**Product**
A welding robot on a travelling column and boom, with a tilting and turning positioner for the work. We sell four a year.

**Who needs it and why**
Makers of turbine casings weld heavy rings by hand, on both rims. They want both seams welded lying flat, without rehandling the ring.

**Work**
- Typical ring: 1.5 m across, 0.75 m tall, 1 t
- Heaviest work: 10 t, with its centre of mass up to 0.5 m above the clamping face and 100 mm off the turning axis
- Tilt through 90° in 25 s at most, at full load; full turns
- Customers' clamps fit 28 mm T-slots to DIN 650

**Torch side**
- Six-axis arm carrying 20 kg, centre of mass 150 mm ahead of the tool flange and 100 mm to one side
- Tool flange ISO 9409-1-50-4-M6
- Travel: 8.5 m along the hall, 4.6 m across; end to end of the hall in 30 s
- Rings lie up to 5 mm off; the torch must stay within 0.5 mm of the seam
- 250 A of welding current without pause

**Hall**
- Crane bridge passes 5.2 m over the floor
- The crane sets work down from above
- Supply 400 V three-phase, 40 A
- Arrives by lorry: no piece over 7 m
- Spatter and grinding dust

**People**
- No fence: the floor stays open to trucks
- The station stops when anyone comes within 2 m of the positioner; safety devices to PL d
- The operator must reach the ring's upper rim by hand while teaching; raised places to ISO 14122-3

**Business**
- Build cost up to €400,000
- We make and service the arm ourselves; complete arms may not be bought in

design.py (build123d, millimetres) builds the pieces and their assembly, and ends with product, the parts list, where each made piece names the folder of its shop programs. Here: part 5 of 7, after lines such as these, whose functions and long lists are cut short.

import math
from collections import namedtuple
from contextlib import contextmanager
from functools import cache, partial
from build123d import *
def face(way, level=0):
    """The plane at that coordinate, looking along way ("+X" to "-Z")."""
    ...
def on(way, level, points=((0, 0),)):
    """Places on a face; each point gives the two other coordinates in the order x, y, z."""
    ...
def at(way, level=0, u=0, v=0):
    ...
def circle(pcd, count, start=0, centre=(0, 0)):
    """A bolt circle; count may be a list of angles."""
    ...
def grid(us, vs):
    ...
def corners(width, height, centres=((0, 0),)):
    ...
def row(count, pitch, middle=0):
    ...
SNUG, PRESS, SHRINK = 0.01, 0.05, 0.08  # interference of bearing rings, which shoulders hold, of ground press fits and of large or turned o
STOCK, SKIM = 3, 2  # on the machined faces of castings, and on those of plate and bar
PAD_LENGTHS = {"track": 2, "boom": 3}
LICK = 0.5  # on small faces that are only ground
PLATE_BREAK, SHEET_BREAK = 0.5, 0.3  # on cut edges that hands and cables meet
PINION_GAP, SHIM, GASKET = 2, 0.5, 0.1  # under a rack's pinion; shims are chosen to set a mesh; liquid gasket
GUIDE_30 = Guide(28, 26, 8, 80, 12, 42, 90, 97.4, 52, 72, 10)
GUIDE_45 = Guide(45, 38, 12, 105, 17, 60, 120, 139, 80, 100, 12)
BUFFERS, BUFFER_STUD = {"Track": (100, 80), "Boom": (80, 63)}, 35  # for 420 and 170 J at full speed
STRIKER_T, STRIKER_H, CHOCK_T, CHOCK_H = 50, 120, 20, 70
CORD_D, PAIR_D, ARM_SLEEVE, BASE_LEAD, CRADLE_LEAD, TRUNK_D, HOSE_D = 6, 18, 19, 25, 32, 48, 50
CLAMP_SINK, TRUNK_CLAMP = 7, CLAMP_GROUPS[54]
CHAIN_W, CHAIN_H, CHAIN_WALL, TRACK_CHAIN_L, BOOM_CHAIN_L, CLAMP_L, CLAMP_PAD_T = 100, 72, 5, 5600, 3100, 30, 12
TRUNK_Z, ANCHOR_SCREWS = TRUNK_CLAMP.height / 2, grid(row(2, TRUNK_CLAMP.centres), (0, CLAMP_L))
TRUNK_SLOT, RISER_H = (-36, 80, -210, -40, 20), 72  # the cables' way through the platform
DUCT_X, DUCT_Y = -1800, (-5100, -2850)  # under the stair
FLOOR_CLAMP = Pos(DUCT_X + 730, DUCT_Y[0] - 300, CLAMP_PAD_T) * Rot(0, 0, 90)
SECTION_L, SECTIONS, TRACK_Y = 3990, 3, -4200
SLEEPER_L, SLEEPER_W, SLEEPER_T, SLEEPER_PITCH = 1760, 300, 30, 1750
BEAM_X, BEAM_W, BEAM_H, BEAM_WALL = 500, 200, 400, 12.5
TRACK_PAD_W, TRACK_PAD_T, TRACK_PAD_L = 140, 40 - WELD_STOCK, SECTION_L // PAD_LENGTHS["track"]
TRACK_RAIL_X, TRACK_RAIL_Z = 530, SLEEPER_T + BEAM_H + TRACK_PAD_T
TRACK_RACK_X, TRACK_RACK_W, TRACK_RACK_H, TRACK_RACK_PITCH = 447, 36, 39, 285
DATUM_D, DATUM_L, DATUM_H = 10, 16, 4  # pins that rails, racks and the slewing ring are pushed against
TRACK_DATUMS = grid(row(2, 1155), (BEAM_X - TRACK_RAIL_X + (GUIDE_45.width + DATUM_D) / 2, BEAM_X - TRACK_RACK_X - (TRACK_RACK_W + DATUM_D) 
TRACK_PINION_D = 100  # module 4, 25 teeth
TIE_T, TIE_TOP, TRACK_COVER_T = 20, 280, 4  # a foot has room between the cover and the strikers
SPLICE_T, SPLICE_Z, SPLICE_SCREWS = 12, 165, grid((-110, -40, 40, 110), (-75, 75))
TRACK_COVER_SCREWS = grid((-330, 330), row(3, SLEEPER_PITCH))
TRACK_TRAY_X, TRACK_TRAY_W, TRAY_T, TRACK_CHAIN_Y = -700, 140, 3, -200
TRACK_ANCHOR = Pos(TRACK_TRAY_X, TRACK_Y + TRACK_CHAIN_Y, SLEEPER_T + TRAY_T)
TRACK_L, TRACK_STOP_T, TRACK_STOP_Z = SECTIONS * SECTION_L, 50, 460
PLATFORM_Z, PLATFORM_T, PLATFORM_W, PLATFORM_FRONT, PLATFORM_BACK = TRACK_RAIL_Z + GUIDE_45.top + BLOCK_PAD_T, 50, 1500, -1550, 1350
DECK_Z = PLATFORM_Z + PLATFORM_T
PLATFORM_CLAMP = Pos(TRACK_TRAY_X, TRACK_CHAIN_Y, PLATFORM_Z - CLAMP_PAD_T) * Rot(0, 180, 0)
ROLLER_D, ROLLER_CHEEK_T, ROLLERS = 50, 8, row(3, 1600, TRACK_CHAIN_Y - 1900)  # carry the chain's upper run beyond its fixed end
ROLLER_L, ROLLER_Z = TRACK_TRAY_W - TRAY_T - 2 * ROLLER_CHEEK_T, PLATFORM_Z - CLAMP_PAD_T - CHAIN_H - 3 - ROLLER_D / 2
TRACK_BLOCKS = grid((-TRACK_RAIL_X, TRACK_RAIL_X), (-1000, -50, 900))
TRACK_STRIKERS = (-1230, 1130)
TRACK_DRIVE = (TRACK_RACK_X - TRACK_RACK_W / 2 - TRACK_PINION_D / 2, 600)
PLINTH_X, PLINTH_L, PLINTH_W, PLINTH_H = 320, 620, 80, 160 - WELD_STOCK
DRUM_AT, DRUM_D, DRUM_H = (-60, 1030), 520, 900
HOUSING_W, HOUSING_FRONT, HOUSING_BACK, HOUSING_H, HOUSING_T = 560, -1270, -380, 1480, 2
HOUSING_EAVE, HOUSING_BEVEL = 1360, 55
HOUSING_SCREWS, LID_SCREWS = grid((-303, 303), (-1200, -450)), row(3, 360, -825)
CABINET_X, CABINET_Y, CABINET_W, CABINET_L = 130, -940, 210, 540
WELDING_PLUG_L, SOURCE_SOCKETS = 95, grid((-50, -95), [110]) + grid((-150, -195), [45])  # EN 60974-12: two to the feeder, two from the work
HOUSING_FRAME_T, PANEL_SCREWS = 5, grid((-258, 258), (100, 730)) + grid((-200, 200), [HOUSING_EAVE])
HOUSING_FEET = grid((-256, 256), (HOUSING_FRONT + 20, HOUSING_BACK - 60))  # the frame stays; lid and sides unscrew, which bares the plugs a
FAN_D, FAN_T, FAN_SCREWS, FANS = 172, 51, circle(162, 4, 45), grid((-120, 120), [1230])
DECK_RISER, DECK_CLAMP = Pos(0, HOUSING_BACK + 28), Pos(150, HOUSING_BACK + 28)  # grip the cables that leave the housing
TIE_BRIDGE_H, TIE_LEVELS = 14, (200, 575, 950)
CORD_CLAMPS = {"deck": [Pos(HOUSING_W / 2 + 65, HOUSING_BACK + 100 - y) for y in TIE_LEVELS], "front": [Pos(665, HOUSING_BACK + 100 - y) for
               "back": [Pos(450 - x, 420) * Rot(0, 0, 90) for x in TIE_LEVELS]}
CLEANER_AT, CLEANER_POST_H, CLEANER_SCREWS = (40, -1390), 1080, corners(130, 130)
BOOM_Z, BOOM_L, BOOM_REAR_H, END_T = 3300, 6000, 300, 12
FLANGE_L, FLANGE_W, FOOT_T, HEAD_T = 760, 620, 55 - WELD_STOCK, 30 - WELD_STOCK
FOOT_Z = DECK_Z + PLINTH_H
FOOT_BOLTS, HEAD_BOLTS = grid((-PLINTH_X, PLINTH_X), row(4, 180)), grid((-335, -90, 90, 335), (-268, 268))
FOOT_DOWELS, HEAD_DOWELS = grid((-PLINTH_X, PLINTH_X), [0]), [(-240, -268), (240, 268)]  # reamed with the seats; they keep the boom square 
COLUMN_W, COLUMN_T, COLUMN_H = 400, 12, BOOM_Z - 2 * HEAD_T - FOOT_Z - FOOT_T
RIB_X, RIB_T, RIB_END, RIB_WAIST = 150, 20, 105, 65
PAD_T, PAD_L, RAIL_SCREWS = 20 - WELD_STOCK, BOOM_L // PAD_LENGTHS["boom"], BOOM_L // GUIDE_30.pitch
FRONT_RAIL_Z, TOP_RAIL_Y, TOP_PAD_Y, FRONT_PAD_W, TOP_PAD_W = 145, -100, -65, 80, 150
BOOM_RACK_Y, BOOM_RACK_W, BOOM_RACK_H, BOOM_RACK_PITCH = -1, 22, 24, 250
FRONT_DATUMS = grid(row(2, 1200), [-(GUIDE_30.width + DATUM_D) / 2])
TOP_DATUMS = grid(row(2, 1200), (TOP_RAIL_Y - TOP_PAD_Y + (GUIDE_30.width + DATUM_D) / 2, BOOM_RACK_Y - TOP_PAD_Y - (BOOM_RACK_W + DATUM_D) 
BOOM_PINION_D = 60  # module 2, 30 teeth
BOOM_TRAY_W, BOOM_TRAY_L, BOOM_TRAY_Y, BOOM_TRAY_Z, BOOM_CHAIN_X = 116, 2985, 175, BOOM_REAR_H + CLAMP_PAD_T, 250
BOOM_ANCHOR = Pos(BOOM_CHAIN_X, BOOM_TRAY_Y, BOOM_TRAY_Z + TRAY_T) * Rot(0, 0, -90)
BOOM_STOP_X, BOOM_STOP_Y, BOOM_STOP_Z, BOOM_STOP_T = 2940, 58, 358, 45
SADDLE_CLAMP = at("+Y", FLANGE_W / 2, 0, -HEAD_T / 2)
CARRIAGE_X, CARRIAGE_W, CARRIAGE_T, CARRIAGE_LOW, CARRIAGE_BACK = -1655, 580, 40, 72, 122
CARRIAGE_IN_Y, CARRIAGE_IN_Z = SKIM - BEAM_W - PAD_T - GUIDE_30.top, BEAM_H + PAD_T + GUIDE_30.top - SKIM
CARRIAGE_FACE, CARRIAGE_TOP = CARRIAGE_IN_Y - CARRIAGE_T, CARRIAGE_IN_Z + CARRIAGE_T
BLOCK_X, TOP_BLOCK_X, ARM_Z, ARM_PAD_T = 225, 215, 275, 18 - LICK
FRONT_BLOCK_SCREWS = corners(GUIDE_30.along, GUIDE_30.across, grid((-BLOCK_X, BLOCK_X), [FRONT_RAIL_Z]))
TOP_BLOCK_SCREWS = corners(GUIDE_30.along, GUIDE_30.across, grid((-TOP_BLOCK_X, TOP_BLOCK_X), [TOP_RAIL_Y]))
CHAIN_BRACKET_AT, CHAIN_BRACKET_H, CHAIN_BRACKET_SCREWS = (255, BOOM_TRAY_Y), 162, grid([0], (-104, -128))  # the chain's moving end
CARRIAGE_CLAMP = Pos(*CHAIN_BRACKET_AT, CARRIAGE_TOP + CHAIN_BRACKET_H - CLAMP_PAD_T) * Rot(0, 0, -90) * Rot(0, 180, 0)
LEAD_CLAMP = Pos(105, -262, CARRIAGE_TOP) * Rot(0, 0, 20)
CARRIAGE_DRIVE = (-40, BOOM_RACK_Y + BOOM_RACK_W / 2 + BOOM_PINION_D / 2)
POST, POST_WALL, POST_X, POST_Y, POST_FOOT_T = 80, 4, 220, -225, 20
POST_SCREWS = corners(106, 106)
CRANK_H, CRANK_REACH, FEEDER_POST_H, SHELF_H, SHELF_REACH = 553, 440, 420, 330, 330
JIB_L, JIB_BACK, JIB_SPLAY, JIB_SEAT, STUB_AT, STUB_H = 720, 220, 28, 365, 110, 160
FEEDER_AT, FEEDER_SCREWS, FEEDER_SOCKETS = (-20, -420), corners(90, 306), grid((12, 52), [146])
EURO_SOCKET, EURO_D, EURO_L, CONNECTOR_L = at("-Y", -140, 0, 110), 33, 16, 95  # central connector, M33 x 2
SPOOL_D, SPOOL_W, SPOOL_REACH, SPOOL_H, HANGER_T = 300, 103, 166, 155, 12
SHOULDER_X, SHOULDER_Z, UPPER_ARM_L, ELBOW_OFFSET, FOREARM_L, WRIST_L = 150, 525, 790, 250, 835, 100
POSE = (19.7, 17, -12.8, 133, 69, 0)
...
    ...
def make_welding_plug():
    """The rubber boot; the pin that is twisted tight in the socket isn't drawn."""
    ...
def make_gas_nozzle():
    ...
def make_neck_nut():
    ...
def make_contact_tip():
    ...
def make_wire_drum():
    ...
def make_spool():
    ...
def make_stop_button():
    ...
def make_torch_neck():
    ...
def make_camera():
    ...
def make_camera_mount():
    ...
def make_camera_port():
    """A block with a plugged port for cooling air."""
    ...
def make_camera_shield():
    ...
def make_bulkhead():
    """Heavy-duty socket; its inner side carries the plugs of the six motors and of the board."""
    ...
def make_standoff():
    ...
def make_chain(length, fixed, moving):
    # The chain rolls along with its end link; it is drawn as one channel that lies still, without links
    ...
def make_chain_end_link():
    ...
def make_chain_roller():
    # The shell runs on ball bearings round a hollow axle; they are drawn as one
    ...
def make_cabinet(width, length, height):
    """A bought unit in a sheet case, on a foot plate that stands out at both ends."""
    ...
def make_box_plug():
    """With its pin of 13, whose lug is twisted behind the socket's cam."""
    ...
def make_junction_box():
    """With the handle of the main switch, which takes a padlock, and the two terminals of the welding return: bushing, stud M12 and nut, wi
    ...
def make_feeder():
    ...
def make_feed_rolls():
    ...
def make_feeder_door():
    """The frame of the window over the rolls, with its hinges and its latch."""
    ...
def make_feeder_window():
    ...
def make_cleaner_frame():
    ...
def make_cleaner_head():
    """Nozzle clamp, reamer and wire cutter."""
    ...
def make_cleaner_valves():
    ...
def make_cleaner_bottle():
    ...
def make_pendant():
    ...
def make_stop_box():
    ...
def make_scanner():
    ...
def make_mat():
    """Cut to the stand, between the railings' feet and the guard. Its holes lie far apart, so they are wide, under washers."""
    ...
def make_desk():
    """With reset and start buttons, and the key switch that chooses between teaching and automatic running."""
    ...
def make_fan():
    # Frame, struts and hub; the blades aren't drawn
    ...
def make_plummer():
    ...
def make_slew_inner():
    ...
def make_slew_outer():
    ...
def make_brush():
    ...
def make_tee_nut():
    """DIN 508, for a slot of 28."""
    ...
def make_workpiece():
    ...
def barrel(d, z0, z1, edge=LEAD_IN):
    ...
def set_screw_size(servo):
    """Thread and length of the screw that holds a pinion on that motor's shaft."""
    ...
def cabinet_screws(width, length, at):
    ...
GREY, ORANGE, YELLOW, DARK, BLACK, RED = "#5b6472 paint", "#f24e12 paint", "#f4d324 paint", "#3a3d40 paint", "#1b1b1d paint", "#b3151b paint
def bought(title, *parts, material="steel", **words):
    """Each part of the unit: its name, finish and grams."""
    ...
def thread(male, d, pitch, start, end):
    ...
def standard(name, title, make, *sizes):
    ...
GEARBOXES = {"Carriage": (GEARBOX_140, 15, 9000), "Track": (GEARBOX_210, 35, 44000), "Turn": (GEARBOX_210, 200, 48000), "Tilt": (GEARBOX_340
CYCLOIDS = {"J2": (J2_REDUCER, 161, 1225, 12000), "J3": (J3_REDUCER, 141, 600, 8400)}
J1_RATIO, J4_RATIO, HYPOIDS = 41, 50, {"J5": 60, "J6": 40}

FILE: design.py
standard("Lid screw", "TAPPING 4.8x13", make_tapping_screw)
for name, sizes in (("J1 seal", (J1_TUBE, J1_SEAL, 8)), ("J2 seal", (40, 62, 7)), ("J3 seal", (30, 47, 7)), ("J4 seal", (35, 47, 7)), ("Flange seal", (42, 55, 7))):
    bought("radial shaft seal {} x {} x {}".format(*sizes), (name, "black rubber", 15, make_seal, *sizes), material="rubber NBR")
CLAMP_NAMES = {CORD_D: "Cord clamp", PAIR_D: "Cable clamp", ARM_SLEEVE: "Sleeve clamp", BASE_LEAD: "Base clamp", CRADLE_LEAD: "Lead clamp", HOSE_D: "Hose guide", TRUNK_D: "Trunk clamp"}
for bore, name in CLAMP_NAMES.items():
    bought(f"two-shell cable clamp DIN 3015, {bore}, with {'smooth bore' if bore == HOSE_D else 'rubber insert'}", (name, "black plastic", 1.5 * bore, make_clamp, bore), material="PP")
bought("profile rail linear guide 45, butted rail with flanged ball blocks", ("Track rail", "steel", 124000, make_rail, GUIDE_45, TRACK_L // GUIDE_45.pitch), ("Track block", "steel", 2800, make_guide_block, GUIDE_45))
bought("profile rail linear guide 30, with flanged ball blocks", ("Boom rail", "steel", 26500, make_rail, GUIDE_30, RAIL_SCREWS), ("Boom block", "steel", 1100, make_guide_block, GUIDE_30))
bought("rack and pinion set, module 4, 25 teeth, hardened", ("Track rack", "blackened steel", 128000, make_rack, TRACK_L, TRACK_RACK_W, TRACK_RACK_H, TRACK_RACK_PITCH, 10),
       ("Track pinion", "steel", 1650, make_rack_pinion, TRACK_PINION_D, TRACK_RACK_H, GEARBOX_210, SHRINK))
bought("rack and pinion set, module 2, 30 teeth, hardened", ("Boom rack", "blackened steel", 24000, make_rack, BOOM_L - 30, BOOM_RACK_W, BOOM_RACK_H, BOOM_RACK_PITCH, 6),
       ("Carriage pinion", "steel", 370, make_rack_pinion, BOOM_PINION_D, BOOM_RACK_H, GEARBOX_140, PRESS))
bought("energy chain 90 x 60, least radius 200, free span 3 m", ("Track energy chain", "black plastic", 7000, make_chain, TRACK_CHAIN_L, TRACK_ANCHOR, PLATFORM_CLAMP), material="PA6-GF30")
bought("energy chain 90 x 60, least radius 125, free span 3 m", ("Boom energy chain", "black plastic", 4200, make_chain, BOOM_CHAIN_L, BOOM_ANCHOR, Pos(CARRIAGE_X, 0) * CARRIAGE_CLAMP), material="PA6-GF30")
bought("end link of an energy chain 90 x 60", ("Chain end link", "blackened steel", 140, make_chain_end_link))
bought("support roller 50 x 121 with ball bearings", ("Chain roller", "black plastic", 300, make_chain_roller), material="POM")
bought("split cable grommet 66 x 13", ("Neck grommet", "black rubber", 55, make_round, *ring(13, 66, 0, 16)), material="rubber NBR")
for name, (d, length) in BUFFERS.items():
    bought(f"rubber buffer {d} x {length}, stud M12 x {BUFFER_STUD}", (f"{name} buffer", "black rubber", d * d * length / 800, make_buffer, d, length), material="rubber NR", threads=thread(True, 12, PITCH[12], (0, 0, 0), (0, 0, -BUFFER_STUD)))
bought("spool D300 on a braked hub with stud M12", ("Spare spool", "black plastic", 1400, make_spool), material="PS", threads=thread(True, 12, PITCH[12], (0, 0, 0), (0, 0, -HANGER_T)))
bought("earth stud M8 with serrated lock washer and nut", ("Earth stud", "brass", 28, make_earth_stud), material="brass", threads=thread(True, 8, PITCH[8], (0, 0, 0), (0, 0, -16)))
bought(f"plummer block with spherical roller bearing, bore {PLUMMER_BORE}", ("Plummer block", DARK, 48000, make_plummer), ("Plummer bearing", "steel", 3500, make_round, *ring(PLUMMER_BORE, 140, -30, 30)))
bought("slewing ring bearing 700 x 972 x 85, 160 teeth of module 6, hardened", ("Slewing ring inner", "blackened steel", 86000, make_slew_inner), ("Slewing ring outer", "blackened steel", 98000, make_slew_outer))
bought("welding earth brush 400 A in a sprung, insulated holder", ("Earth brush", "copper", 1900, make_brush), material="copper")
bought("T-slot nut DIN 508 M20 x 28", ("Tee nut", "blackened steel", 350, make_tee_nut))
bought("turbine casing ring, the work", ("Workpiece", "#a9a8b0 paint", 980000, make_workpiece), prop=True)
bought("hexagon standoff M3 x 10", ("Standoff", "brass", 2, make_standoff), material="brass")
bought("round spacer stud 10 x 30, M5", ("Cable peg", "white plastic", 3, make_round, (0, -6), (5, -6), (5, 0), *barrel(10, 0, 30, 1), (0, 30)), material="PA6", threads=thread(True, 5, PITCH[5], (0, 0, 0), (0, 0, -6)))
bought("heavy-duty modular bulkhead socket 24 B, 500 V, contacts of 40 A for J1 and J2 and of 16 A for the rest", ("Base socket", "aluminium", 420, make_bulkhead), material="aluminium")
bought("manual tool changer 106, robot and tool side locked", ("Tool changer", "aluminium", 1500, make_changer), material="aluminium")
bought("torch mount with collision switch 24 V", ("Shock sensor", "aluminium", 720, make_shock_sensor), ("Sensor bellows", "black rubber", 30, make_sensor_bellows), material="aluminium")
bought("MIG/MAG robot torch 500 A, water-cooled", ("Torch body", "black plastic", 650, make_torch_body), ("Torch neck", "#55585c paint", 260, make_torch_neck),
       ("Neck nut", "chrome", 30, make_neck_nut), ("Gas nozzle", "chrome", 120, make_gas_nozzle), ("Contact tip", "copper", 40, make_contact_tip), material="copper")
bought("laser seam camera 24 V 10 W", ("Seam camera", "#8f1018 paint", 620, make_camera), ("Camera mount", "#8f1018 paint", 130, make_camera_mount), ("Camera shield", "brass", 70, make_camera_shield),
       ("Camera port", "brass", 8, make_camera_port), material="aluminium")
bought("four-roll MIG/MAG feeder 42 V 150 W with plugs EN 60974-12", ("Wire feeder", BLACK, 5200, make_feeder), material="aluminium",
       threads=thread(True, EURO_D, 2, EURO_SOCKET.position, (EURO_SOCKET * Pos(0, 0, EURO_L)).position))
bought("four-roll MIG/MAG feeder 42 V 150 W with plugs EN 60974-12", ("Feed rolls", "aluminium", 1100, make_feed_rolls), ("Feeder door", DARK, 120, make_feeder_door),
       ("Feeder window", "clear", 70, make_feeder_window), ("Feeder plug", BLACK, 180, make_welding_plug), material="aluminium")
bought("central connector of a water-cooled MIG/MAG hose package, 500 A", ("Torch connector", "black plastic", 350, make_torch_connector), material="PA6-GF30",
       threads=thread(False, EURO_D, 2, (0, 0, 2), (0, 0, EURO_L)))
bought("safety laser scanner 24 V 7 W, 275 degrees, field 5.5 m, PL d, with a socket for a second scanner", ("Safety scanner", YELLOW, 1400, make_scanner), material="aluminium")
bought("pressure-sensitive safety mat 24 V, four wires, PL d, cut to shape on its base plate", ("Safety mat", "black plastic", 18000, make_mat), material="PVC")
bought("control station 24 V with emergency stop, reset, start and mode key switch", ("Control desk", "#c9cbc8 plastic", 900, make_desk), ("Desk button", "red plastic", 30, make_stop_button), material="PC")
bought("axial fan 172 x 51, 24 V 24 W, 450 m3/h", ("Housing fan", BLACK, 800, make_fan), material="aluminium")
bought("drum of welding wire 1.2 mm, 250 kg", ("Wire drum", "#b08d5a paint", 262000, make_wire_drum))
bought("robot controller 400 V 12 kVA with eleven servo amplifiers, three 24 V supplies of 15, 10 and 10 A, fan, main switch, fuses and safety contactors", ("Controller", DARK, 120000, make_cabinet, CABINET_W, CABINET_L, 1200))
bought("welding power source 400 V, 400 A at 40 % duty, 275 A without end, with robot interface, two-channel stop input, fan, fuses, gas valve, water cooler and plugs EN 60974-12",
       ("Welding source", RED, 85000, make_cabinet, CABINET_W, CABINET_L, 1000), ("Source plug", BLACK, 180, make_welding_plug))
bought("junction box 400 V IP65 with lockable main switch, 40 A fuses, sockets, earth bar, safe input module, Ethernet switch, and a 500 A bar with bolted terminals and plugs EN 60974-12",
       ("Junction box", "#c9cbc8 paint", 7000, make_junction_box), ("Box plug", BLACK, 180, make_box_plug))
bought("electric torch cleaning station 24 V with reamer, cutter and sprayer", ("Cleaner frame", "#23509a paint", 9000, make_cleaner_frame), ("Cleaner head", "aluminium", 4500, make_cleaner_head),
       ("Cleaner valves", "aluminium", 400, make_cleaner_valves), ("Cleaner bottle", "white plastic", 2000, make_cleaner_bottle), ("Cleaner button", "red plastic", 30, make_stop_button))
bought("teach pendant 24 V with emergency stop", ("Teach pendant", "black plastic", 1200, make_pendant), ("Pendant button", "red plastic", 30, make_stop_button), material="PC")
bought("emergency stop station 24 V 2 A, two break contacts", ("Stop box", "yellow plastic", 170, make_stop_box), ("Stop button", "red plastic", 30, make_stop_button), material="PC")

# ---------------------------------------------------------------- fitting

PLACES, BODIES, JOINS, ORDER = {}, {"floor": []}, [], [[]]
JOINTS, COUPLES, DRIVES, STOPS, MOUNTED, MOTORS, CLAMPS, STUDS, TIES = [], [], [], [], [], {}, {}, {}, {}


def xyz(vector):
    return [round(v, 6) + 0.0 for v in vector]


def spot(place, *point):
    return xyz((place * Pos(*point)).position if point else place.position)


def heading(place, way="+Z"):
    return Plane(place * face(way).location).z_dir


def placed(name, place, body):
    PLACES.setdefault(name, []).append(place)
    BODIES.setdefault(body, []).append(f"{name}-{len(PLACES[name])}")
    return BODIES[body][-1]


def step(names, way, travel):
    ORDER[-1].append({"put": names, "from": xyz(way), "travel": travel})


def put(name, place, body, come="+Z", travel=150, **joins):
    """Fits one copy, which comes from its own side come; each further word is a join, with the copies that it goes to."""
    copy = placed(name, place, body)
    step([copy], heading(place, come), travel)
    JOINS.extend([copy, other, kind] for kind, others in joins.items() for other in ([others] if isinstance(others, str) else others))
    return copy


def unit(*parts, come="+Z", travel=150):
    """Fits the parts of a bought unit together; each is (name, place, body)."""
    names = [placed(*part) for part in parts]
    step(names, heading(parts[0][1], come), travel)
    return names


@contextmanager
def group(name, frame=Location(), come="+Z", travel=200):
    """What is fitted inside is built aside, and then put in as one."""
    ORDER.append([])
    yield
    steps = ORDER.pop()
    ORDER[-1].append({"group": name, "steps": steps})
    step(["@" + name], heading(frame, come), travel)


def screws(d, length, frame, places, body, clear=20):
    name = standard(f"Screw M{d}x{length}", f"ISO4762 M{d}x{length}", make_screw, d, length)
    return unit(*[(name, frame * place, body) for place in places], travel=length + d + clear)


def dowel_name(d, length):
    bought(f"hardened dowel pin {d} m6 x {length}, steel, ISO 8734", (f"Dowel {d}x{length}", "steel", round(d * d * length / 162, 1), make_dowel, d, length), material="hardened steel, 60 HRC")
    return f"Dowel {d}x{length}"


def dowel(d, length, place, body, into):
    """A pin with its middle at the place."""
    put(dowel_name(d, length), place * Pos(0, 0, -length / 2), body, press=into)


def diamond_pin(d, length, head, place, mate, body, into):
    """Its head stands on the place, and takes up the scatter of its distance from mate, a dowel or a spigot."""
    name, toward = f"Diamond pin {d}x{length}", (place.inverse() * mate).position
    bought(f"diamond locating pin {d} x {length}, head g6, shank m6", (name, "steel", round(d * d * length / 215, 1), make_diamond_pin, d, length, head), material="hardened steel, 60 HRC")
    put(name, place * Rot(0, 0, math.degrees(math.atan2(toward.Y, toward.X))), body, press=into)


def locating_pins(d, length, frame, places, body, into):
    first, second = (frame * place for place in places)
    dowel(d, length, first, body, into)
    diamond_pin(d, length, length / 2, second, first, body, into)


def datum_pins(frame, places, body, into):
    name = dowel_name(DATUM_D, DATUM_L)
    pressed(*[(pin, into) for pin in unit(*[(name, frame * place * Pos(0, 0, DATUM_H - DATUM_L), body) for place in places], travel=30)])


def sideways(frame, way, distance, travel=None):
    """The last step comes in from the side before it goes home."""
    last = ORDER[-1].pop()
    ORDER[-1].append({"put": last["put"], "path": [xyz(Vector(last["from"]) * (travel or last["travel"])), xyz(heading(frame, way) * distance)]})


def cable_clamp(key, bore, place, body):
    height = clamp_size(bore).height
    CLAMPS[key] = put(CLAMP_NAMES[bore], place, body, travel=70), place * Pos(0, 0, height / 2)
    screws(6, 5 * round((height - CLAMP_SINK + 10) / 5), place, clamp_screws(Location(), bore, height - CLAMP_SINK), body)


def chain_end(key, place, body):
    """The moving end of an energy chain: the cables' clamp and the last link."""
    cable_clamp(key, TRUNK_D, place, body)
    put("Chain end link", place, body, travel=70)
    screws(6, 12, place, on("+Z", 3, ANCHOR_SCREWS[1::2]), body)


def tie_bridges(key, places, body, under):
    """The cable runs along x, over the bridges."""
    for number, place in enumerate(places, 1):
        TIES[f"{key} {number}"] = put("Tie bridge", place, body, travel=30, weld=under), place


def earth_stud(key, place, body):
    STUDS[key] = put("Earth stud", place, body), place * Pos(0, 0, 8)

def stop_station(place, body):
    unit(("Stop box", place, body), ("Stop button", place * Pos(0, 0, 55), body))
    screws(4, 12, place, on("+Z", 7, STOP_BOX_SCREWS), body)


def scanners(frame, places, body):
    for place in places:
        put("Safety scanner", frame * place, body, travel=60)
        screws(8, 20, frame * place, on("+Z", 8, SCANNER_SCREWS), body)


def grease_fittings(frame, body, *axes):
    for axis in axes:
        (inlet, outlet), _ = GREASE_PORTS[axis]
        put("Grease nipple", frame * inlet, body, travel=20)
        put("Grease plug", frame * outlet, body, travel=20)


def bearing(name, place, inner, outer, come="+Z", travel=60):
    # Thin rings bear only a light fit: they lie between shoulders and are set with retaining compound
    return unit((f"{name} inner", place, inner), (f"{name} outer", place, outer), come=come, travel=travel)


def pressed(*pairs):
    JOINS.extend([a, b, "press"] for a, b in pairs)


def joint(name, kind, parent, body, place, span=None):
    JOINTS.append({"name": name, "type": kind, "on": parent, "moves": body, "at": spot(place), "axis": xyz(heading(place)), **({"range": [round(v, 1) for v in span]} if span else {})})


def geared(body, parent, place, leader, ratio, between, drawn=False):
    """A shaft that follows another joint, through teeth that are drawn or inside a bought unit."""
    joint(body, "hinge", parent, body, place)
    COUPLES.append({"follows": body, "drive": leader, "ratio": ratio, "between": list(between), **({} if drawn else {"unit": True})})


def spur_ratio(pinion, wheel, counts):
    return -round(heading(pinion).dot(heading(wheel))) * counts[1] / counts[0]


def in_mesh(pinion, wheel, counts):
    """The pinion's place, turned until one of its gaps takes a tooth of the wheel."""
    toward_wheel, toward_pinion = (math.degrees(math.atan2(p.Y, p.X)) for p in ((pinion.inverse() * wheel).position, (wheel.inverse() * pinion).position))
    return pinion * Rot(0, 0, toward_wheel - spur_ratio(pinion, wheel, counts) * toward_pinion - 180 / counts[0])


def servo(axis, size, place, body, shaft=None, pinion=None, reducer=None, clear=20):
    """A motor on its flange; shaft is the place of its rotor. It may bring along a pinion (name and hub length), or the input gear of a reducer."""
    shaft, rotor = shaft or place, f"{axis} rotor"
    parts = [(f"Motor {size.frame} stator", place, body), (f"Motor {size.frame} rotor", shaft, rotor), (f"Motor {size.frame} encoder", place, body)]
    if pinion:
        with group(f"{axis} motor", place, "-Z", size.reach + 20):
            names = unit(*parts)
            driver, (d, length) = put(pinion[0], shaft * Pos(0, 0, pinion[1] + HUB_GAP), rotor), set_screw_size(size)
            put(standard(f"Set screw M{d}x{length}", f"ISO4026 M{d}x{length}", make_set_screw, d, length), shaft * at("-X", -size.shaft / 2 - length, 0, pinion[1] / 2 + HUB_GAP), rotor, travel=20)
    elif reducer:
        with group(f"{axis} motor", place, "-Z", size.reach + 110):
            names = unit(*parts)
            driver = put(f"{axis} reducer input", shaft, rotor, travel=size.reach + 10)
            screws(size.centre[0], reducer.hub_screw, shaft, on("+Z", size.reach + INPUT_GEAR_WEB), rotor, 30)
    else:
        names = unit(*parts, come="-Z", travel=size.reach + 110)
        driver = names[1]
    screws(size.screw, {5: 16, 6: 20, 8: 25, 12: 40}[size.screw], place, flange_bolts(size, -size.flange), body, clear)
    MOTORS[axis] = names[:2], size, place
    return driver


def drive(name, rated, peak, speed, motor=None, **words):
    DRIVES.append({"joint": name, "by": MOTORS[motor or name][0], "rated": rated, "peak": peak, "speed": speed, "brake": True, **words})


def gear_motor(axis, kind, place, body, level, bolt, shaft=None, race=None):
    """Gearbox, pinion and motor of a travelling axis or of the positioner; race is the place of a bearing ring that is shrunk on the pinion."""
    (size, ratio, _), shaft = GEARBOXES[kind], shaft or place
    back = place * Pos(0, 0, -size.length)
    with group(f"{axis} gearbox", place, "-Z", size.reach + 50):
        _, output, hub = unit((f"{kind} gearbox case", place, body), (f"{kind} gearbox output", shaft, f"{axis} pinion"), (f"{kind} gearbox input", back, f"{axis} rotor"))
        pinion = put(f"{kind} pinion", shaft * Pos(0, 0, level), f"{axis} pinion", press=output)
        if race:
            put("Pinion bearing inner", race, f"{axis} pinion", press=pinion)
    screws(size.screw, bolt, place, flange_bolts(size, -size.flange), body)
    pressed((hub, servo(axis, size.motor, back, body)))  # the shaft slides in, and the gearbox's own clamping ring grips it
    geared(f"{axis} rotor", body, back, f"{axis} pinion", ratio, (hub, output))
    return pinion


def upright(frame, x=0, y=0, z=0):
    """The place of a tube that stands on its end."""
    return frame * Plane((x, y, z), x_dir=(0, 0, 1), z_dir=(0, -1, 0)).location


def both(frame=Location()):
    """A frame, and the same turned half round."""
    return [frame, frame * Rot(0, 0, 180)]


# Frames of the station and of the arm's links
HALL = Rot(0, 0, 90)  # under the column, with x along the boom and y along the track
TRACK, DECK, BOOM = HALL * Pos(0, TRACK_Y), HALL * Pos(0, 0, DECK_Z), HALL * Pos(0, 0, BOOM_Z)
CARRIAGE = BOOM * Pos(CARRIAGE_X, 0)
BASE = CARRIAGE * Plane((0, CARRIAGE_FACE - ARM_PAD_T, ARM_Z), x_dir=(-1, 0, 0), z_dir=(0, -1, 0)).location
TURRET = BASE * Rot(0, 0, POSE[0])
UPPER_ARM = TURRET * Pos(SHOULDER_X, 0, SHOULDER_Z) * Rot(0, POSE[1], 0)
ELBOW = UPPER_ARM * Pos(0, 0, UPPER_ARM_L) * Rot(0, POSE[2], 0)
FOREARM = ELBOW * Pos(0, 0, ELBOW_OFFSET) * Rot(POSE[3], 0, 0)
WRIST = FOREARM * Pos(FOREARM_L, 0) * Rot(0, POSE[4], 0)
FLANGE = WRIST * Pos(WRIST_L, 0) * Rot(POSE[5], 0, 0)
CAMERA_FOOT = FLANGE * Pos(SENSOR_X + CHANGER_L + 12, *CAMERA_CHANGER)
CAMERA_ARM = CAMERA_FOOT * Pos(CAMERA_KNEE, 0) * Rot(0, 0, -CAMERA_LEAN)
FEEDER = CARRIAGE * Pos(*FEEDER_AT, CARRIAGE_TOP + POST_FOOT_T + SHELF_H + POST / 2 + 12)
BED = HALL * Pos(*POSITIONER_AT)
CRADLE, STAND, JUNCTION = BED * Pos(0, 0, TILT_Z), BED * Pos(0, 0, STAND_Z), BED * Pos(*JUNCTION_AT, BED_T)
TABLE = CRADLE * Pos(0, 0, TABLE_Z) * Rot(0, 0, TABLE_ANGLE)
PENDANT_HOLDER = STAND * Pos(GRAB_POST_X, HANDRAIL_YS[1], RAIL_FOOT_T) * at("+X", RAIL_D / 2, *HOLDER_AT)
PENDANT = PENDANT_HOLDER * Pos(0, PENDANT_SHOULDER - SHEET_BREAK, 2.5) * Rot(0, 0, -90)
FENCE = STAND * Pos(*FENCE_AT, RAIL_FOOT_T)
STOP_BOX = FENCE * at("+X", FENCE_BAY + RAIL_D / 2 + 6, 0, 960)
DESK = BED * Pos(*DESK_AT, STAND_Z - STAND_T - POST + 6)


def fit_track():
    stops, trays = [], []
    for middle in row(SECTIONS, SECTION_L):
        section = TRACK * Pos(0, middle)
        seats = [section * Pos(0, y) for y in row(3, SLEEPER_PITCH)]
        sleepers = [put("Sleeper", place, "floor") for place in seats]
        MOUNTED.extend(sleepers)
        beams = [put("Track beam", side * Pos(BEAM_X, 0, SLEEPER_T + BEAM_H / 2) * Rot(0, 0, 90), "floor", travel=500, weld=sleepers) for side in both(section)]
        for place, sleeper in zip(seats, sleepers):
            put("Track tie", place, "floor", travel=500, weld=[sleeper, *beams])
        for side, beam in zip(both(section), beams):
            for y in row(PAD_LENGTHS["track"], TRACK_PAD_L):
                pad = side * Pos(BEAM_X, y, SLEEPER_T + BEAM_H) * Rot(0, 0, 90)
                datum_pins(pad, on("+Z", TRACK_PAD_T, TRACK_DATUMS if beam == beams[0] else TRACK_DATUMS[::2]), "floor", put("Track pad", pad, "floor", weld=beam))
        trays.append(put("Track tray", section * Pos(TRACK_TRAY_X, 0, SLEEPER_T), "floor", weld=sleepers))
        if middle:
            stops.append(both(TRACK)[middle < 0] * Pos(0, TRACK_L / 2))
            put("Track stop", stops[-1], "floor", "+Y", weld=beams)
    for y in row(SECTIONS - 1, SECTION_L):
        for side in both(TRACK * Pos(0, y)):
            splice = side * Pos(BEAM_X - BEAM_W / 2, 0, SPLICE_Z)
            put("Track splice", splice, "floor", "-X")
            screws(12, 25, splice, on("-X", -SPLICE_T, SPLICE_SCREWS), "floor")
    for middle in row(SECTIONS, SECTION_L):
        cover = TRACK * Pos(0, middle, TIE_TOP)
        put("Track cover", cover, "floor")
        screws(8, 16, cover, on("+Z", TRACK_COVER_T, TRACK_COVER_SCREWS), "floor")
    put("Clamp pad", HALL * TRACK_ANCHOR * Pos(0, 0, -TRAY_T), "floor", "-X", 300, weld=trays[1])
    for y in ROLLERS:
        axle = TRACK * Pos(TRACK_TRAY_X, y, ROLLER_Z)
        for side in both(axle):
            put("Roller cheek", side * Pos(ROLLER_L / 2, 0), "floor", weld=trays[y > -SECTION_L / 2])
        put("Chain roller", axle * at("+X"), "floor", "+Y")
        screws(10, 150, axle, on("-X", -ROLLER_L / 2 - ROLLER_CHEEK_T), "floor")
        put("Nut M10", axle * at("+X", ROLLER_L / 2 + ROLLER_CHEEK_T), "floor", travel=15)
        sideways(axle, "+Z", 150)
    cable_clamp("track", TRUNK_D, HALL * TRACK_ANCHOR, "floor")
    feet = [put("Clamp pad", HALL * Pos(DUCT_X, y, CLAMP_PAD_T), "floor") for y in (DUCT_Y[0] + 40, DUCT_Y[1] - 60)]
    put("Floor duct", HALL * Pos(DUCT_X, sum(DUCT_Y) / 2, CLAMP_PAD_T), "floor", "-Y", 2000, weld=feet)
    cable_clamp("duct", TRUNK_D, HALL * Pos(DUCT_X, DUCT_Y[0] + 40, CLAMP_PAD_T + TRAY_T), "floor")
    MOUNTED.extend([*feet, put("Clamp pad", HALL * FLOOR_CLAMP, "floor")])
    cable_clamp("floor", TRUNK_D, HALL * FLOOR_CLAMP, "floor")
    earth_stud("track", TRACK * Pos(0, SLEEPER_PITCH) * Pos(*TRACK_EARTH, SLEEPER_T), "floor")
    for side in both(TRACK):
        rail = side * Pos(TRACK_RAIL_X, 0, TRACK_RAIL_Z) * Rot(0, 0, 90)
        put("Track rail", rail, "floor")
        screws(12, 40, rail, on("+Z", GUIDE_45.height - GUIDE_45.sink, grid(row(TRACK_L // GUIDE_45.pitch, GUIDE_45.pitch), [0])), "floor")
    place = TRACK * Pos(TRACK_RACK_X, 0, TRACK_RAIL_Z) * Rot(0, 0, 90)
    rack = put("Track rack", place, "floor")
    screws(10, 45, place, on("+Z", TRACK_RACK_H - 11, grid(row(TRACK_L // TRACK_RACK_PITCH, TRACK_RACK_PITCH), [0])), "floor")
    return rack, [put("Track buffer", stop * at("-Y", 0, 0, TRACK_STOP_Z), "floor") for stop in stops]


def fit_platform(rack, buffers):
    body = "platform"
    for x, y in TRACK_BLOCKS:
        put("Track block", HALL * Pos(x, y, TRACK_RAIL_Z) * Rot(0, 0, 90), body, "+X", TRACK_Y + TRACK_L / 2 - y + 100)
    with group("platform"):
        platform = put("Platform", HALL * Pos(0, 0, PLATFORM_Z), body)
        for x, y in TRACK_BLOCKS:
            put("Block pad", HALL * Pos(x, y, PLATFORM_Z), body, "-Z", weld=platform)
        strikers = [put("Striker", HALL * Pos(0, y, PLATFORM_Z), body, "-Z", weld=platform) for y in TRACK_STRIKERS]
        put("Clamp pad", HALL * PLATFORM_CLAMP, body, weld=platform)
        for side in both(DECK):
            put("Plinth", side * Pos(PLINTH_X, 0) * Rot(0, 0, 90), body, weld=platform)
        for angle in range(45, 360, 90):
            put("Chock", DECK * Pos(*DRUM_AT) * Rot(0, 0, angle) * Pos((DRUM_D + CHOCK_T) / 2 + 4, 0), body, weld=platform)
        for place in CORNER_SCANNERS:
            put("Scanner plate", DECK * place, body, "-Z", weld=[put("Chock", DECK * place * foot, body, weld=platform) for foot in on("-Z", CHOCK_H, grid((-50, 50), [-225]))])
        put("Clamp riser", DECK * DECK_RISER, body, weld=platform)
        scanners(DECK, CORNER_SCANNERS + TROUGH_SCANNERS, body)
    screws(12, 75, DECK, on("+Z", 0, corners(GUIDE_45.across, GUIDE_45.along, TRACK_BLOCKS)), body)
    chain_end("platform", HALL * PLATFORM_CLAMP, body)
    cable_clamp("riser", TRUNK_D, DECK * DECK_RISER * Pos(0, 0, RISER_H), body)
    cable_clamp("exit", PAIR_D, DECK * DECK_CLAMP, body)
    for key, way in CORD_CLAMPS.items():
        for number, place in enumerate(way, 1):
            cable_clamp(f"{key} {number}", CORD_D, DECK * place, body)
    stop_station(DECK * DECK_STOP, body)
    ends = [TRACK_Y + side * (TRACK_L / 2 - BUFFERS["Track"][1] - STRIKER_T / 2) - y for side, y in zip((-1, 1), TRACK_STRIKERS)]
    joint("track", "slide", "floor", body, HALL * at("+Y", 0, 0, PLATFORM_Z), ends)
    STOPS.extend({"joint": "track", "at": end, "between": pair} for end, *pair in zip(ends, strikers, buffers))
    place, level = DECK * at("-Z", -LICK, *TRACK_DRIVE), DECK_Z - LICK - TRACK_RAIL_Z - TRACK_RACK_H - PINION_GAP
    geared("track pinion", body, place, "track", 360 / (math.pi * TRACK_PINION_D), (gear_motor("track", "Track", place, body, level, 45), rack))
    drive("track", 10000, 25000, 400)
    put("Wire drum", DECK * Pos(*DRUM_AT), body, rests=platform)


def fit_housing_frame():
    body = "platform"
    with group("housing"):
        frame = put("Housing frame", DECK * Pos(0, HOUSING_FRONT - HOUSING_FRAME_T), body)
        stays = [put("Housing stay", DECK * Pos(x, 0), body, "+Y", weld=frame) for x in row(2, HOUSING_W - 2 * HOUSING_T - HOUSING_FRAME_T)]
        for x, y in HOUSING_FEET:
            put("Housing foot", DECK * Pos(x, y), body, weld=stays[x > 0])
        put("Housing back", DECK * Pos(0, HOUSING_BACK), body, "+Y", weld=stays)
        for place in on("-Y", HOUSING_BACK, FANS):
            put("Housing fan", DECK * place, body)
            screws(4, 10, DECK * place, on("-Z", -HOUSING_T, FAN_SCREWS), body)
    screws(8, 20, DECK, on("+Z", HOUSING_FRAME_T, HOUSING_FEET), body)


def fit_housing_panels():
    body = "platform"
    for side in both(DECK * Pos(0, (HOUSING_FRONT + HOUSING_BACK) / 2)):
        put("Housing side", side, body, travel=80)
        sideways(side, "-X", 150)
    screws(8, 16, DECK, on("+Z", HOUSING_T, HOUSING_SCREWS), body)
    panel = DECK * Pos(0, HOUSING_FRONT - HOUSING_FRAME_T - HOUSING_T)
    put("Housing front", panel, body, "-Y", 20)
    sideways(panel, "-X", HOUSING_W)
    screws(6, 10, panel, on("-Y", 0, PANEL_SCREWS), body)
    put("Housing lid", DECK, body)
    for way, side in (("+X", 1), ("-X", -1)):
        unit(*[("Lid screw", DECK * place, body) for place in on(way, side * (HOUSING_W / 2 - HOUSING_BEVEL + HOUSING_T), grid(LID_SCREWS, [HOUSING_H - 30]))], travel=30)


def fit_equipment():
    body = "platform"
    earth_stud("platform", DECK * Pos(*DECK_EARTH), body)
    for name, x in (("Controller", CABINET_X), ("Welding source", -CABINET_X)):
        put(name, DECK * Pos(x, CABINET_Y), body, travel=35)
        sideways(DECK, "+X", math.copysign(PLATFORM_W / 2, x))
        screws(8, 20, DECK, on("+Z", 5, cabinet_screws(CABINET_W, CABINET_L, (x, CABINET_Y))), body)
    unit(*[("Source plug", DECK * place, body) for place in on("+Y", CABINET_Y + CABINET_L / 2, SOURCE_SOCKETS)], travel=30)
    sideways(DECK, "-X", PLATFORM_W / 2)


def fit_cleaner():
    body = "platform"
    foot, top = DECK * Pos(*CLEANER_AT), DECK * Pos(*CLEANER_AT, CLEANER_POST_H + 24)
    with group("cleaner post"):
        post = put("Cleaner post", upright(foot, z=12), body, "+X", weld=put("Cleaner foot", foot, body))
        put("Cleaner cap", top * Pos(0, 0, -12), body, weld=post)
        tie_bridges("post", [foot * at("+X", 50, 0, z) * Rot(0, 0, 90) for z in TIE_LEVELS], body, post)
    screws(8, 25, foot, on("+Z", 12, CLEANER_SCREWS), body)
    sideways(foot, "-Y", 300)
    unit(*[(f"Cleaner {part}", top, body) for part in ("frame", "head", "valves", "bottle")], ("Cleaner button", top * at("-X", -8, 180, 745), body))
    screws(8, 20, top, on("+Z", 10, CLEANER_SCREWS), body)


def fit_column():
    body, root = "platform", HALL * Pos(0, 0, FOOT_Z + FOOT_T)
    for number, place in enumerate(on("+Z", FOOT_Z, FOOT_DOWELS[::-1]), 1):
        dowel(20, 60, HALL * place, body, f"Plinth-{number}")
    with group("column"):
        foot = put("Column foot", HALL * Pos(0, 0, FOOT_Z), body)
        front = put("Column shell", root * at("-Y"), body, weld=foot)
        diaphragms = [put("Column diaphragm", root * Pos(0, 0, z), body, "+Y", 250, weld=front) for z in (800, 1600)]
        shells = [front, put("Column shell", both(root)[1] * at("-Y"), body, travel=250, weld=[foot, front, *diaphragms])]
        ribs = [put("Column rib", side * Pos(x, COLUMN_W / 2), body, "+Y", weld=[foot, shell]) for side, shell in zip(both(root), shells[::-1]) for x in (-RIB_X, RIB_X)]
        head = put("Column head", root * Pos(0, 0, COLUMN_H), body, weld=shells + ribs)
    screws(20, 80, root, on("+Z", 0, FOOT_BOLTS), body)
    for place in on("+Z", COLUMN_H + HEAD_T, HEAD_DOWELS):
        dowel(20, 40, root * place, body, head)


def boom_rails(x=0):
    return [BOOM * at("-Y", -BEAM_W - PAD_T, x, FRONT_RAIL_Z), BOOM * Pos(x, TOP_RAIL_Y, BEAM_H + PAD_T)]


def fit_boom():
    body = "platform"
    with group("boom"):
        saddle = put("Boom saddle", BOOM, body)
        front = put("Boom front tube", BOOM * Pos(0, -BEAM_W / 2, BEAM_H / 2), body, weld=saddle)
        rear = put("Boom rear tube", BOOM * Pos(0, BEAM_W / 2, BOOM_REAR_H / 2), body, travel=450, weld=[saddle, front])
        for x in row(2, BOOM_TRAY_L):
            middle = BOOM * Pos(x, BOOM_TRAY_Y, BOOM_TRAY_Z) * Rot(0, 0, -90)
            put("Boom tray", middle, body, weld=[put("Clamp pad", middle * Pos(0, y), body, weld=rear) for y in row(3, BOOM_TRAY_L / 2 - BOOM_CHAIN_X)])
        for x in row(2, 2 * BOOM_STOP_X + BOOM_STOP_T):
            put("Boom stop", BOOM * Pos(x, 0), body, "+X" if x > 0 else "-X", weld=[front, rear])
        for way, x in zip(("-X", "+X"), row(2, BOOM_L - END_T)):
            put("Boom end", BOOM * Pos(x, 0), body, way, weld=[front, rear])
        for x in row(PAD_LENGTHS["boom"], PAD_L):
            for name, pad, datums in (("Front pad", BOOM * at("-Y", -BEAM_W, x, FRONT_RAIL_Z), FRONT_DATUMS), ("Top pad", BOOM * Pos(x, TOP_PAD_Y, BEAM_H), TOP_DATUMS)):
                datum_pins(pad, on("+Z", PAD_T, datums), body, put(name, pad, body, weld=front))
    screws(20, 50, BOOM, on("+Z", 0, HEAD_BOLTS), body)
    cable_clamp("saddle", TRUNK_D, BOOM * SADDLE_CLAMP, body)
    cable_clamp("boom", TRUNK_D, BOOM * BOOM_ANCHOR, body)
    for rail in boom_rails():
        put("Boom rail", rail, body)
        screws(8, 25, rail, on("+Z", GUIDE_30.height - GUIDE_30.sink, grid(row(RAIL_SCREWS, GUIDE_30.pitch), [0])), body)
    place = BOOM * Pos(0, BOOM_RACK_Y, BEAM_H + PAD_T)
    rack = put("Boom rack", place, body)
    screws(6, 30, place, on("+Z", BOOM_RACK_H - 7, grid(row(BOOM_L // BOOM_RACK_PITCH, BOOM_RACK_PITCH), [0])), body)
    return rack, [put("Boom buffer", BOOM * at(way, x, BOOM_STOP_Y, BOOM_STOP_Z), body) for way, x in (("+X", -BOOM_STOP_X), ("-X", BOOM_STOP_X))]


def fit_jib(seat, splay, under, forward=0):
    frame = seat * Rot(0, 0, splay - 90) * Pos(forward, 0)
    jib = put("Jib", frame * Pos(0, 0, POST / 2) * Rot(90, 0, 0), "carriage", "+Y", weld=under)
    put("Jib gusset", frame * Pos(-forward / 3, 0), "carriage", "-Z", 60, weld=jib)
    tip = frame * Pos(JIB_L - JIB_BACK, 0, POST)
    return frame, jib, tip, put("Jib plate", tip, "carriage", weld=jib)


def fit_carriage(rack, buffers):
    body = "carriage"
    for side in (1, -1):
        for k, x in enumerate((CARRIAGE_X + side * BLOCK_X, CARRIAGE_X + side * TOP_BLOCK_X)):
            put("Boom block", boom_rails(x)[k], body, "-X", BOOM_L / 2 + x + 60)
    with group("carriage"):
        top = put("Carriage top", CARRIAGE, body)
        front = put("Carriage front", CARRIAGE, body, "-Z", weld=top)
        put("Arm pad", BASE, body, weld=front)
        for x in row(2, CARRIAGE_W - 15):
            put("Carriage gusset", CARRIAGE * Pos(x, CARRIAGE_IN_Y, CARRIAGE_IN_Z), body, "+Y", weld=[top, front])
        strikers = [put("Striker", CARRIAGE * Pos(x, BOOM_STOP_Y, CARRIAGE_IN_Z) * Rot(0, 0, 90), body, "-Z", weld=top) for x in row(2, CARRIAGE_W - STRIKER_T)]
    screws(10, 55, CARRIAGE, on("+Z", CARRIAGE_TOP, TOP_BLOCK_SCREWS), body)
    screws(10, 40, CARRIAGE, on("-Y", CARRIAGE_FACE + 12, FRONT_BLOCK_SCREWS), body)
    ends = [side * (BOOM_STOP_X - BUFFERS["Boom"][1] - CARRIAGE_W / 2) - CARRIAGE_X for side in (-1, 1)]
    joint("carriage", "slide", "platform", body, CARRIAGE * at("+X", 0, TOP_RAIL_Y, BEAM_H), ends)
    STOPS.extend({"joint": "carriage", "at": end, "between": pair} for end, *pair in zip(ends, strikers, buffers))
    place, level = CARRIAGE * at("-Z", CARRIAGE_TOP - SKIM, *CARRIAGE_DRIVE), CARRIAGE_TOP - SKIM - BEAM_H - PAD_T - BOOM_RACK_H - PINION_GAP
    geared("carriage pinion", body, place, "carriage", 360 / (math.pi * BOOM_PINION_D), (gear_motor("carriage", "Carriage", place, body, level, 30), rack))
    drive("carriage", 3000, 8000, 800)
    bracket = CARRIAGE * Pos(*CHAIN_BRACKET_AT, CARRIAGE_TOP)
    with group("chain bracket"):
        put("Clamp pad", CARRIAGE * CARRIAGE_CLAMP, body, travel=50, weld=put("Chain bracket", bracket, body))
        chain_end("carriage", CARRIAGE * CARRIAGE_CLAMP, body)
    screws(8, 35, bracket, on("+Z", 20, CHAIN_BRACKET_SCREWS), body)
    earth_stud("carriage", CARRIAGE * Pos(*CARRIAGE_EARTH, CARRIAGE_TOP), body)
    cable_clamp("lead", CRADLE_LEAD, CARRIAGE * LEAD_CLAMP, body)
    left, right = (CARRIAGE * Pos(x, POST_Y, CARRIAGE_TOP + POST_FOOT_T) for x in (-POST_X, POST_X))
    with group("cranked jib"):
        post = put("Crank post", upright(left), body, "+X", weld=put("Post foot", left * Pos(0, 0, -POST_FOOT_T), body))
        arm = put("Crank arm", upright(left, z=CRANK_H) * Rot(0, 0, 90), body, "+X", weld=post)
        put("Tube cap", left * Pos(-CRANK_REACH - POST_WALL / 2, 0, CRANK_H), body, "-X", weld=arm)
        put("Crank gusset", left * Pos(-POST / 2, 0, CRANK_H - POST / 2), body, "-Y", weld=[post, arm])
        put("Post tab", left * Pos(2 * POST_WALL - POST / 2, POST / 2), body, "+Y", 40, weld=post)
        frame, jib, tip, plate = fit_jib(left * Pos(-JIB_SEAT, 0, CRANK_H + POST / 2), -JIB_SPLAY, arm)
        put("Jib plate", frame * Pos(STUB_AT, 0, POST + STUB_H), body, weld=put("Jib stub", upright(frame, STUB_AT, 0, POST), body, "+X", weld=jib))
        put("Hoop gusset", tip * Pos(54, 0, 12), body, weld=plate)
        put("Hose hoop", tip * Pos(72, 0, 12), body, weld=plate)
    with group("feeder jib"):
        post = put("Feeder post", upright(right), body, "+X", weld=put("Post foot", right * Pos(0, 0, -POST_FOOT_T), body))
        put("Feeder shelf", FEEDER * Pos(0, 0, -12), body, weld=put("Shelf arm", right * Pos(-POST / 2, 0, SHELF_H) * Rot(0, 0, 180), body, "+X", weld=post))
        fit_jib(right * Pos(0, 0, FEEDER_POST_H), JIB_SPLAY, post, JIB_BACK - 55)
        put("Spool hanger", right * Pos(POST / 2, 0, SPOOL_H), body, "+X", weld=post)
    screws(10, 35, Location(), [foot * place for foot in (left, right) for place in on("+Z", 0, POST_SCREWS)], body)
    unit(("Wire feeder", FEEDER, body), ("Feed rolls", FEEDER, body), ("Feeder door", FEEDER, body), ("Feeder window", FEEDER, body))
    screws(8, 16, FEEDER, on("+Z", 6, FEEDER_SCREWS[:2]), body)
    sideways(FEEDER, "-X", 90, 20)
    screws(8, 16, FEEDER, on("+Z", 6, FEEDER_SCREWS[2:]), body)
    sideways(FEEDER, "+X", 90, 20)
    unit(*[("Feeder plug", FEEDER * place, body) for place in on("+Y", 140, FEEDER_SOCKETS)], travel=40)
    put("Torch connector", FEEDER * EURO_SOCKET, body, travel=40)
    put("Spare spool", right * at("+X", POST / 2 + HANGER_T, -SPOOL_REACH, SPOOL_H), body)


def arm_joint(number, parent, body, place):
    # The bare arm's range; the controller's zones also keep the upper arm off the boom, and the tool and its hose off the forearm
    joint(f"J{number}", "hinge", parent, body, place, [end - POSE[number - 1] for end in RANGES[number - 1]])


def fit_dogs(frame, places, body, casting):
    for place in places:
        put("Stop dog", frame * place, body, travel=DOG_SUNK + 5, press=casting)


def fit_crush_link(axis, place, crush, body):
    put(f"{axis} crush link", place, body, travel=120)
    screws(8, 30, place, on("+Z", CRUSH_T - 9, [(crush.radius, 0)]), body)


def fit_hub(axis, z):
    reducer, floor = CYCLOIDS[axis][0], UPPER_ARM * at("-Y", HUB_FLOOR, 0, z)
    put(f"{axis} pressure ring", floor, "upper arm")
    screws(reducer.out_screw, 50, floor, on("+Z", PRESSURE_RING_T, circle(reducer.out_pcd, 8, 22.5)), "upper arm")


def fit_base():
    deck, wheel_place = Pos(0, 0, BASE_H), TURRET * Pos(0, 0, J1_GEAR_Z)
    with group("base", BASE):
        base = put("Base", BASE, "carriage")
        _, output, sleeve = unit(("J1 reducer case", BASE * deck, "carriage"), ("J1 reducer output", TURRET * deck, "turret"), ("J1 reducer input", TURRET * deck, "J1 input"))
        screws(12, 45, BASE, on("-Z", J1_DECK, circle(J1_CASE_PCD, 12, 15)), "carriage")
    screws(16, 70, BASE, on("+Z", BASE_FOOT, BASE_BOLTS), "carriage")
    wheel = put("J1 wheel", wheel_place, "J1 input")
    screws(5, 16, wheel_place, on("+Z", 11, circle(J1_GEAR_PCD, 6)), "J1 input")
    put("J1 seal", wheel_place * Pos(0, 0, 3), "J1 input", press=wheel)
    stop = BASE * Pos(J1_STOP_X, 0, J1_STOP_Z)
    for place in on("+Z", 0, J1_STOP_DOWELS):
        dowel(12, 24, stop * place, "carriage", base)
    put("J1 stop", stop, "carriage")
    screws(16, 60, stop, on("+Z", J1_STOP_FOOT, J1_STOP_SCREWS), "carriage")
    with group("turret", TURRET):
        turret = put("Turret", TURRET, "turret")
        fit_dogs(TURRET, [J1_DOG, *TURRET_DOGS], "turret", turret)
        fit_crush_link("J2", TURRET * J2_LINK, J2_CRUSH, "turret")
        grease_fittings(TURRET, "turret", "J1", "J2")
    screws(12, 50, TURRET, on("+Z", TURRET_SPOT_Z, TURRET_BOLTS), "turret")
    put("J1 cable tube", TURRET * Pos(0, 0, TURRET_TOP + 1.5), "turret", travel=420, press=turret)
    cable_clamp("turret", ARM_SLEEVE, TURRET * TURRET_CLAMP, "turret")
    arm_joint(1, "carriage", "turret", BASE * deck)
    geared("J1 input", "turret", wheel_place, "J1", J1_RATIO, (sleeve, output))
    motor = TURRET * at("-Z", J1_MOTOR_Z, 0, J1_MOTOR_Y)
    pinion = servo("J1", SERVO_130, motor, "turret", in_mesh(motor, wheel_place, J1_TEETH), ("J1 pinion", J1_HUB_L))
    geared("J1 rotor", "turret", motor, "J1 input", spur_ratio(motor, wheel_place, J1_TEETH), (pinion, wheel), drawn=True)
    drive("J1", 1470, 3675, 195)
    return turret

def fit_cycloid(axis, casting, frame, body, output_frame, sense, socket_turn):
    """Seal, reducer and motor of J2 or J3, whose outputs both carry the upper arm."""
    size, ratio, *_ = CYCLOIDS[axis]
    seat, motor = at("-Y", REDUCER_Y), frame * at("-Y") * Rot(0, 0, socket_turn)
    put(f"{axis} seal", motor * Pos(0, 0, 9), body, press=casting)
    _, output = unit((f"{axis} reducer case", frame * seat, body), (f"{axis} reducer output", output_frame * seat, "upper arm"))
    screws(size.screw, 30, frame * seat, on("+Z", REDUCER_FLANGE - size.screw - 1, circle(size.pcd, 12, 15)), body)
    hub = servo(axis, size.motor, motor, body, reducer=size, clear=size.motor.body)
    geared(f"{axis} rotor", body, motor, axis, sense * ratio, (hub, output))


def fit_upper_arm(turret):
    body, outer = "upper arm", UPPER_ARM * at("-Y", UPPER_ARM_OUT)
    arm_joint(2, "turret", body, UPPER_ARM * at("+Y", REDUCER_Y))
    fit_cycloid("J2", turret, TURRET * Pos(SHOULDER_X, 0, SHOULDER_Z), "turret", UPPER_ARM, -1, 180)
    with group("upper arm", UPPER_ARM, "-Y"):
        fit_dogs(UPPER_ARM, UPPER_ARM_DOGS, body, put("Upper arm", UPPER_ARM, body))
    fit_hub("J2", 0)
    for key, z in zip(("arm foot", "arm head"), UPPER_ARM_CLAMPS):
        cable_clamp(key, ARM_SLEEVE, outer * Pos(0, z), body)
    drive("J2", 1225, 3000, 175)


def fit_elbow():
    body, seat = "elbow", ELBOW * at("+X", J4_SEAT, 0, ELBOW_OFFSET)
    wheel_place, motor = seat * Pos(0, 0, WAVE_IN - 10), ELBOW * at("+X", ELBOW_BACK, *J4_MOTOR) * Rot(0, 0, 135)
    arm_joint(3, "upper arm", body, ELBOW * at("+Y", REDUCER_Y))
    arm_joint(4, body, "forearm", seat)
    with group("elbow", ELBOW, "+Y", 60):
        elbow = put("Elbow", ELBOW, body)
        fit_dogs(ELBOW, ELBOW_DOGS, body, elbow)
        fit_crush_link("J3", ELBOW * J3_LINK, J3_CRUSH, body)
        grease_fittings(ELBOW, body, "J3", "J4")
        fit_cycloid("J3", elbow, ELBOW, body, UPPER_ARM * Pos(0, 0, UPPER_ARM_L), 1, 0)
        put("J4 seal", ELBOW * at("+X", ELBOW_BACK + 0.5, 0, ELBOW_OFFSET), body, "-Z", press=elbow)
        with group("J4 reducer", seat):
            _, output, generator = unit(("J4 reducer case", seat, body), ("J4 reducer output", FOREARM * at("+X", J4_SEAT), "forearm"), ("J4 wave generator", seat, "J4 input"))
            wheel = put("J4 wheel", wheel_place, "J4 input", "-Z")
            screws(4, 12, wheel_place, on("-Z", 4, circle(WAVE_IN_PCD, 6)), "J4 input")
        screws(5, 20, seat, on("+Z", WAVE_FLANGE, circle(WAVE_PCD, 12)), body)
        pinion = servo("J4", SERVO_60, motor, body, in_mesh(motor, wheel_place, J4_TEETH), ("J4 pinion", SMALL_HUB_L))
    fit_hub("J3", UPPER_ARM_L)
    cable_clamp("elbow", ARM_SLEEVE, ELBOW * ELBOW_CLAMP, body)
    cable_clamp("hose", HOSE_D, ELBOW * HOSE_CLAMP, body)
    geared("J4 input", body, wheel_place, "J4", -J4_RATIO, (generator, output))
    geared("J4 rotor", body, motor, "J4 input", spur_ratio(motor, wheel_place, J4_TEETH), (pinion, wheel), drawn=True)
    drive("J3", 480, 1200, 180)
    drive("J4", 76, 200, 360)


def fit_pinion(axis, shaft, head, thrust, tail):
    """The shim sets the hypoid's mounting distance, and the nut, set with thread locker, preloads both thrust races; head and tail float in their needles."""
    body, turning, (rear, front) = "forearm", f"{axis} shaft", (shaft * at(way, x) for way, x in zip(("-Z", "+Z"), THRUST_SHOULDERS))
    housing = put("Shaft block", head, body)
    for x in NEEDLES:
        put("Shaft bearing", head * at("+X", x), body, "+Z" if x > 0 else "-Z", 40, press=housing)
    put("Pinion seal", head * at("+X", SHAFT_BLOCK_L / 2 - 3), body, travel=30, press=housing)
    pinion = put(f"{axis} hypoid pinion", shaft, turning, travel=290)
    put("Pinion shim", front * Pos(0, 0, THRUST_L + THRUST_COLLAR_T), turning, "-Z", 200)
    put("Thrust collar", front * Pos(0, 0, THRUST_L), turning, "-Z", 200)
    unit(("Thrust bearing", front, body), ("Thrust bearing washer", front, turning), come="-Z", travel=200)
    put("Thrust block", thrust, body, "-X", 200)
    unit(("Thrust bearing", rear, body), ("Thrust bearing washer", rear, turning), travel=200)
    put("Thrust collar", rear * Pos(0, 0, THRUST_L), turning, travel=200)
    put("Pinion nut", rear * Pos(0, 0, THRUST_L + THRUST_COLLAR_T), turning, travel=200)
    with group(f"{axis} tail bearing", shaft, "-Z", 60):
        put("Tail bearing", tail * at("+X"), body, press=put("Tail block", tail, body))
    return pinion


def fit_forearm():
    body, neck = "forearm", FOREARM * at("+X", NECK_X)
    with group("collar", neck):
        collar = put("Collar", neck, body)
        put("J4 cable tube", neck, body, press=collar)
        locating_pins(8, 20, neck, on("+Z", 0, NECK_DOWELS), body, collar)
    screws(5, 16, neck, on("+Z", -7, circle(WAVE_OUT_PCD, 12)), body)
    forearm, pinions = put("Forearm", FOREARM, body, "+X"), []
    CLAMPS["neck"] = put("Neck grommet", FOREARM * at("+X", 310), body, travel=60, press=forearm), FOREARM * Pos(318, 0) * Rot(0, 0, -90)
    sideways(FOREARM, "+Y", 120)
    for axis, side in zip(HYPOIDS, forearm_sides()):
        screws(10, 35, side, on("+X", NECK_X + 16, [p for p in NECK_BOLTS if p[0] > 0]), body)
        sideways(side, "+Y", 70, 37)
        motor, shaft = side * at("+X", WRIST_MOTOR_X, *WRIST_MOTOR), side * at("+X", 0, *WRIST_SHAFT)
        wheel_place = shaft * Pos(0, 0, WRIST_GEAR_X)
        with group(f"{axis} cartridge", side, "+Y", 100):
            put("Motor bracket", side * Pos(WRIST_MOTOR_X, 0), body)
            spur = servo(axis, SERVO_60, motor, body, in_mesh(motor, wheel_place, WRIST_TEETH), ("Wrist pinion", SMALL_HUB_L))
        screws(4, 16, side, on("+Y", SIDE_Y + 8, BRACKET_SCREWS), body)
        head, thrust, tail = (side * Pos(x, *WRIST_SHAFT) for x in (SHAFT_BLOCK_X, THRUST_BLOCK_X, TAIL_BLOCK_X))
        locating_pins(5, 16, thrust, on("+Y", SIDE_Y - WRIST_SHAFT[0], THRUST_BLOCK_DOWELS), body, forearm)
        with group(f"{axis} shaft", side, "+Y", 60):
            pinions.append(fit_pinion(axis, shaft, head, thrust, tail))
            wheel = put("Wrist wheel", wheel_place, f"{axis} shaft", "-Z")
            put("Spring pin", wheel_place * at("+X", SPRING_PIN_L / 2, 0, WHEEL_PIN_Z) * Rot(0, 0, 90), f"{axis} shaft", press=[wheel, pinions[-1]])
        for place, spots, grip in ((head, SHAFT_BLOCK_SCREWS, BLOCK_TOP - 5.5), (thrust, THRUST_BLOCK_SCREWS, THRUST_WING_T), (tail, TAIL_BLOCK_SCREWS, BLOCK_TOP - 5.5)):
            screws(5, 16, place, on("+Y", SIDE_Y - WRIST_SHAFT[0] + grip, spots), body)
        geared(f"{axis} rotor", body, motor, f"{axis} shaft", spur_ratio(motor, wheel_place, WRIST_TEETH), (spur, wheel), drawn=True)
    return forearm, pinions


def forearm_sides():
    return [FOREARM, FOREARM * Rot(180, 0, 0)]


def fit_cheek(name, place, side, body, forearm):
    """A J5 shaft goes in with its bearing; a circlip holds the inner ring, and the cheek ring the outer."""
    centre = side * Pos(FOREARM_L, 0)
    with group(name.lower(), place):
        shaft = put(name, place, body)
        put("Cheek ring", centre, "forearm", "-Y")
        inner, outer = bearing("Cheek bearing", place * Pos(0, 0, CHEEK_Y), body, "forearm", "-Z")
        put("Circlip", place * Pos(0, 0, CHEEK_Y - CIRCLIP_T), body, "-Z", snap=shaft)
    screws(3, 8, centre, on("+Y", SIDE_Y + CHEEK_RING_T, CHEEK_RING_SCREWS), "forearm")
    pressed((inner, shaft), (outer, forearm))
    return shaft
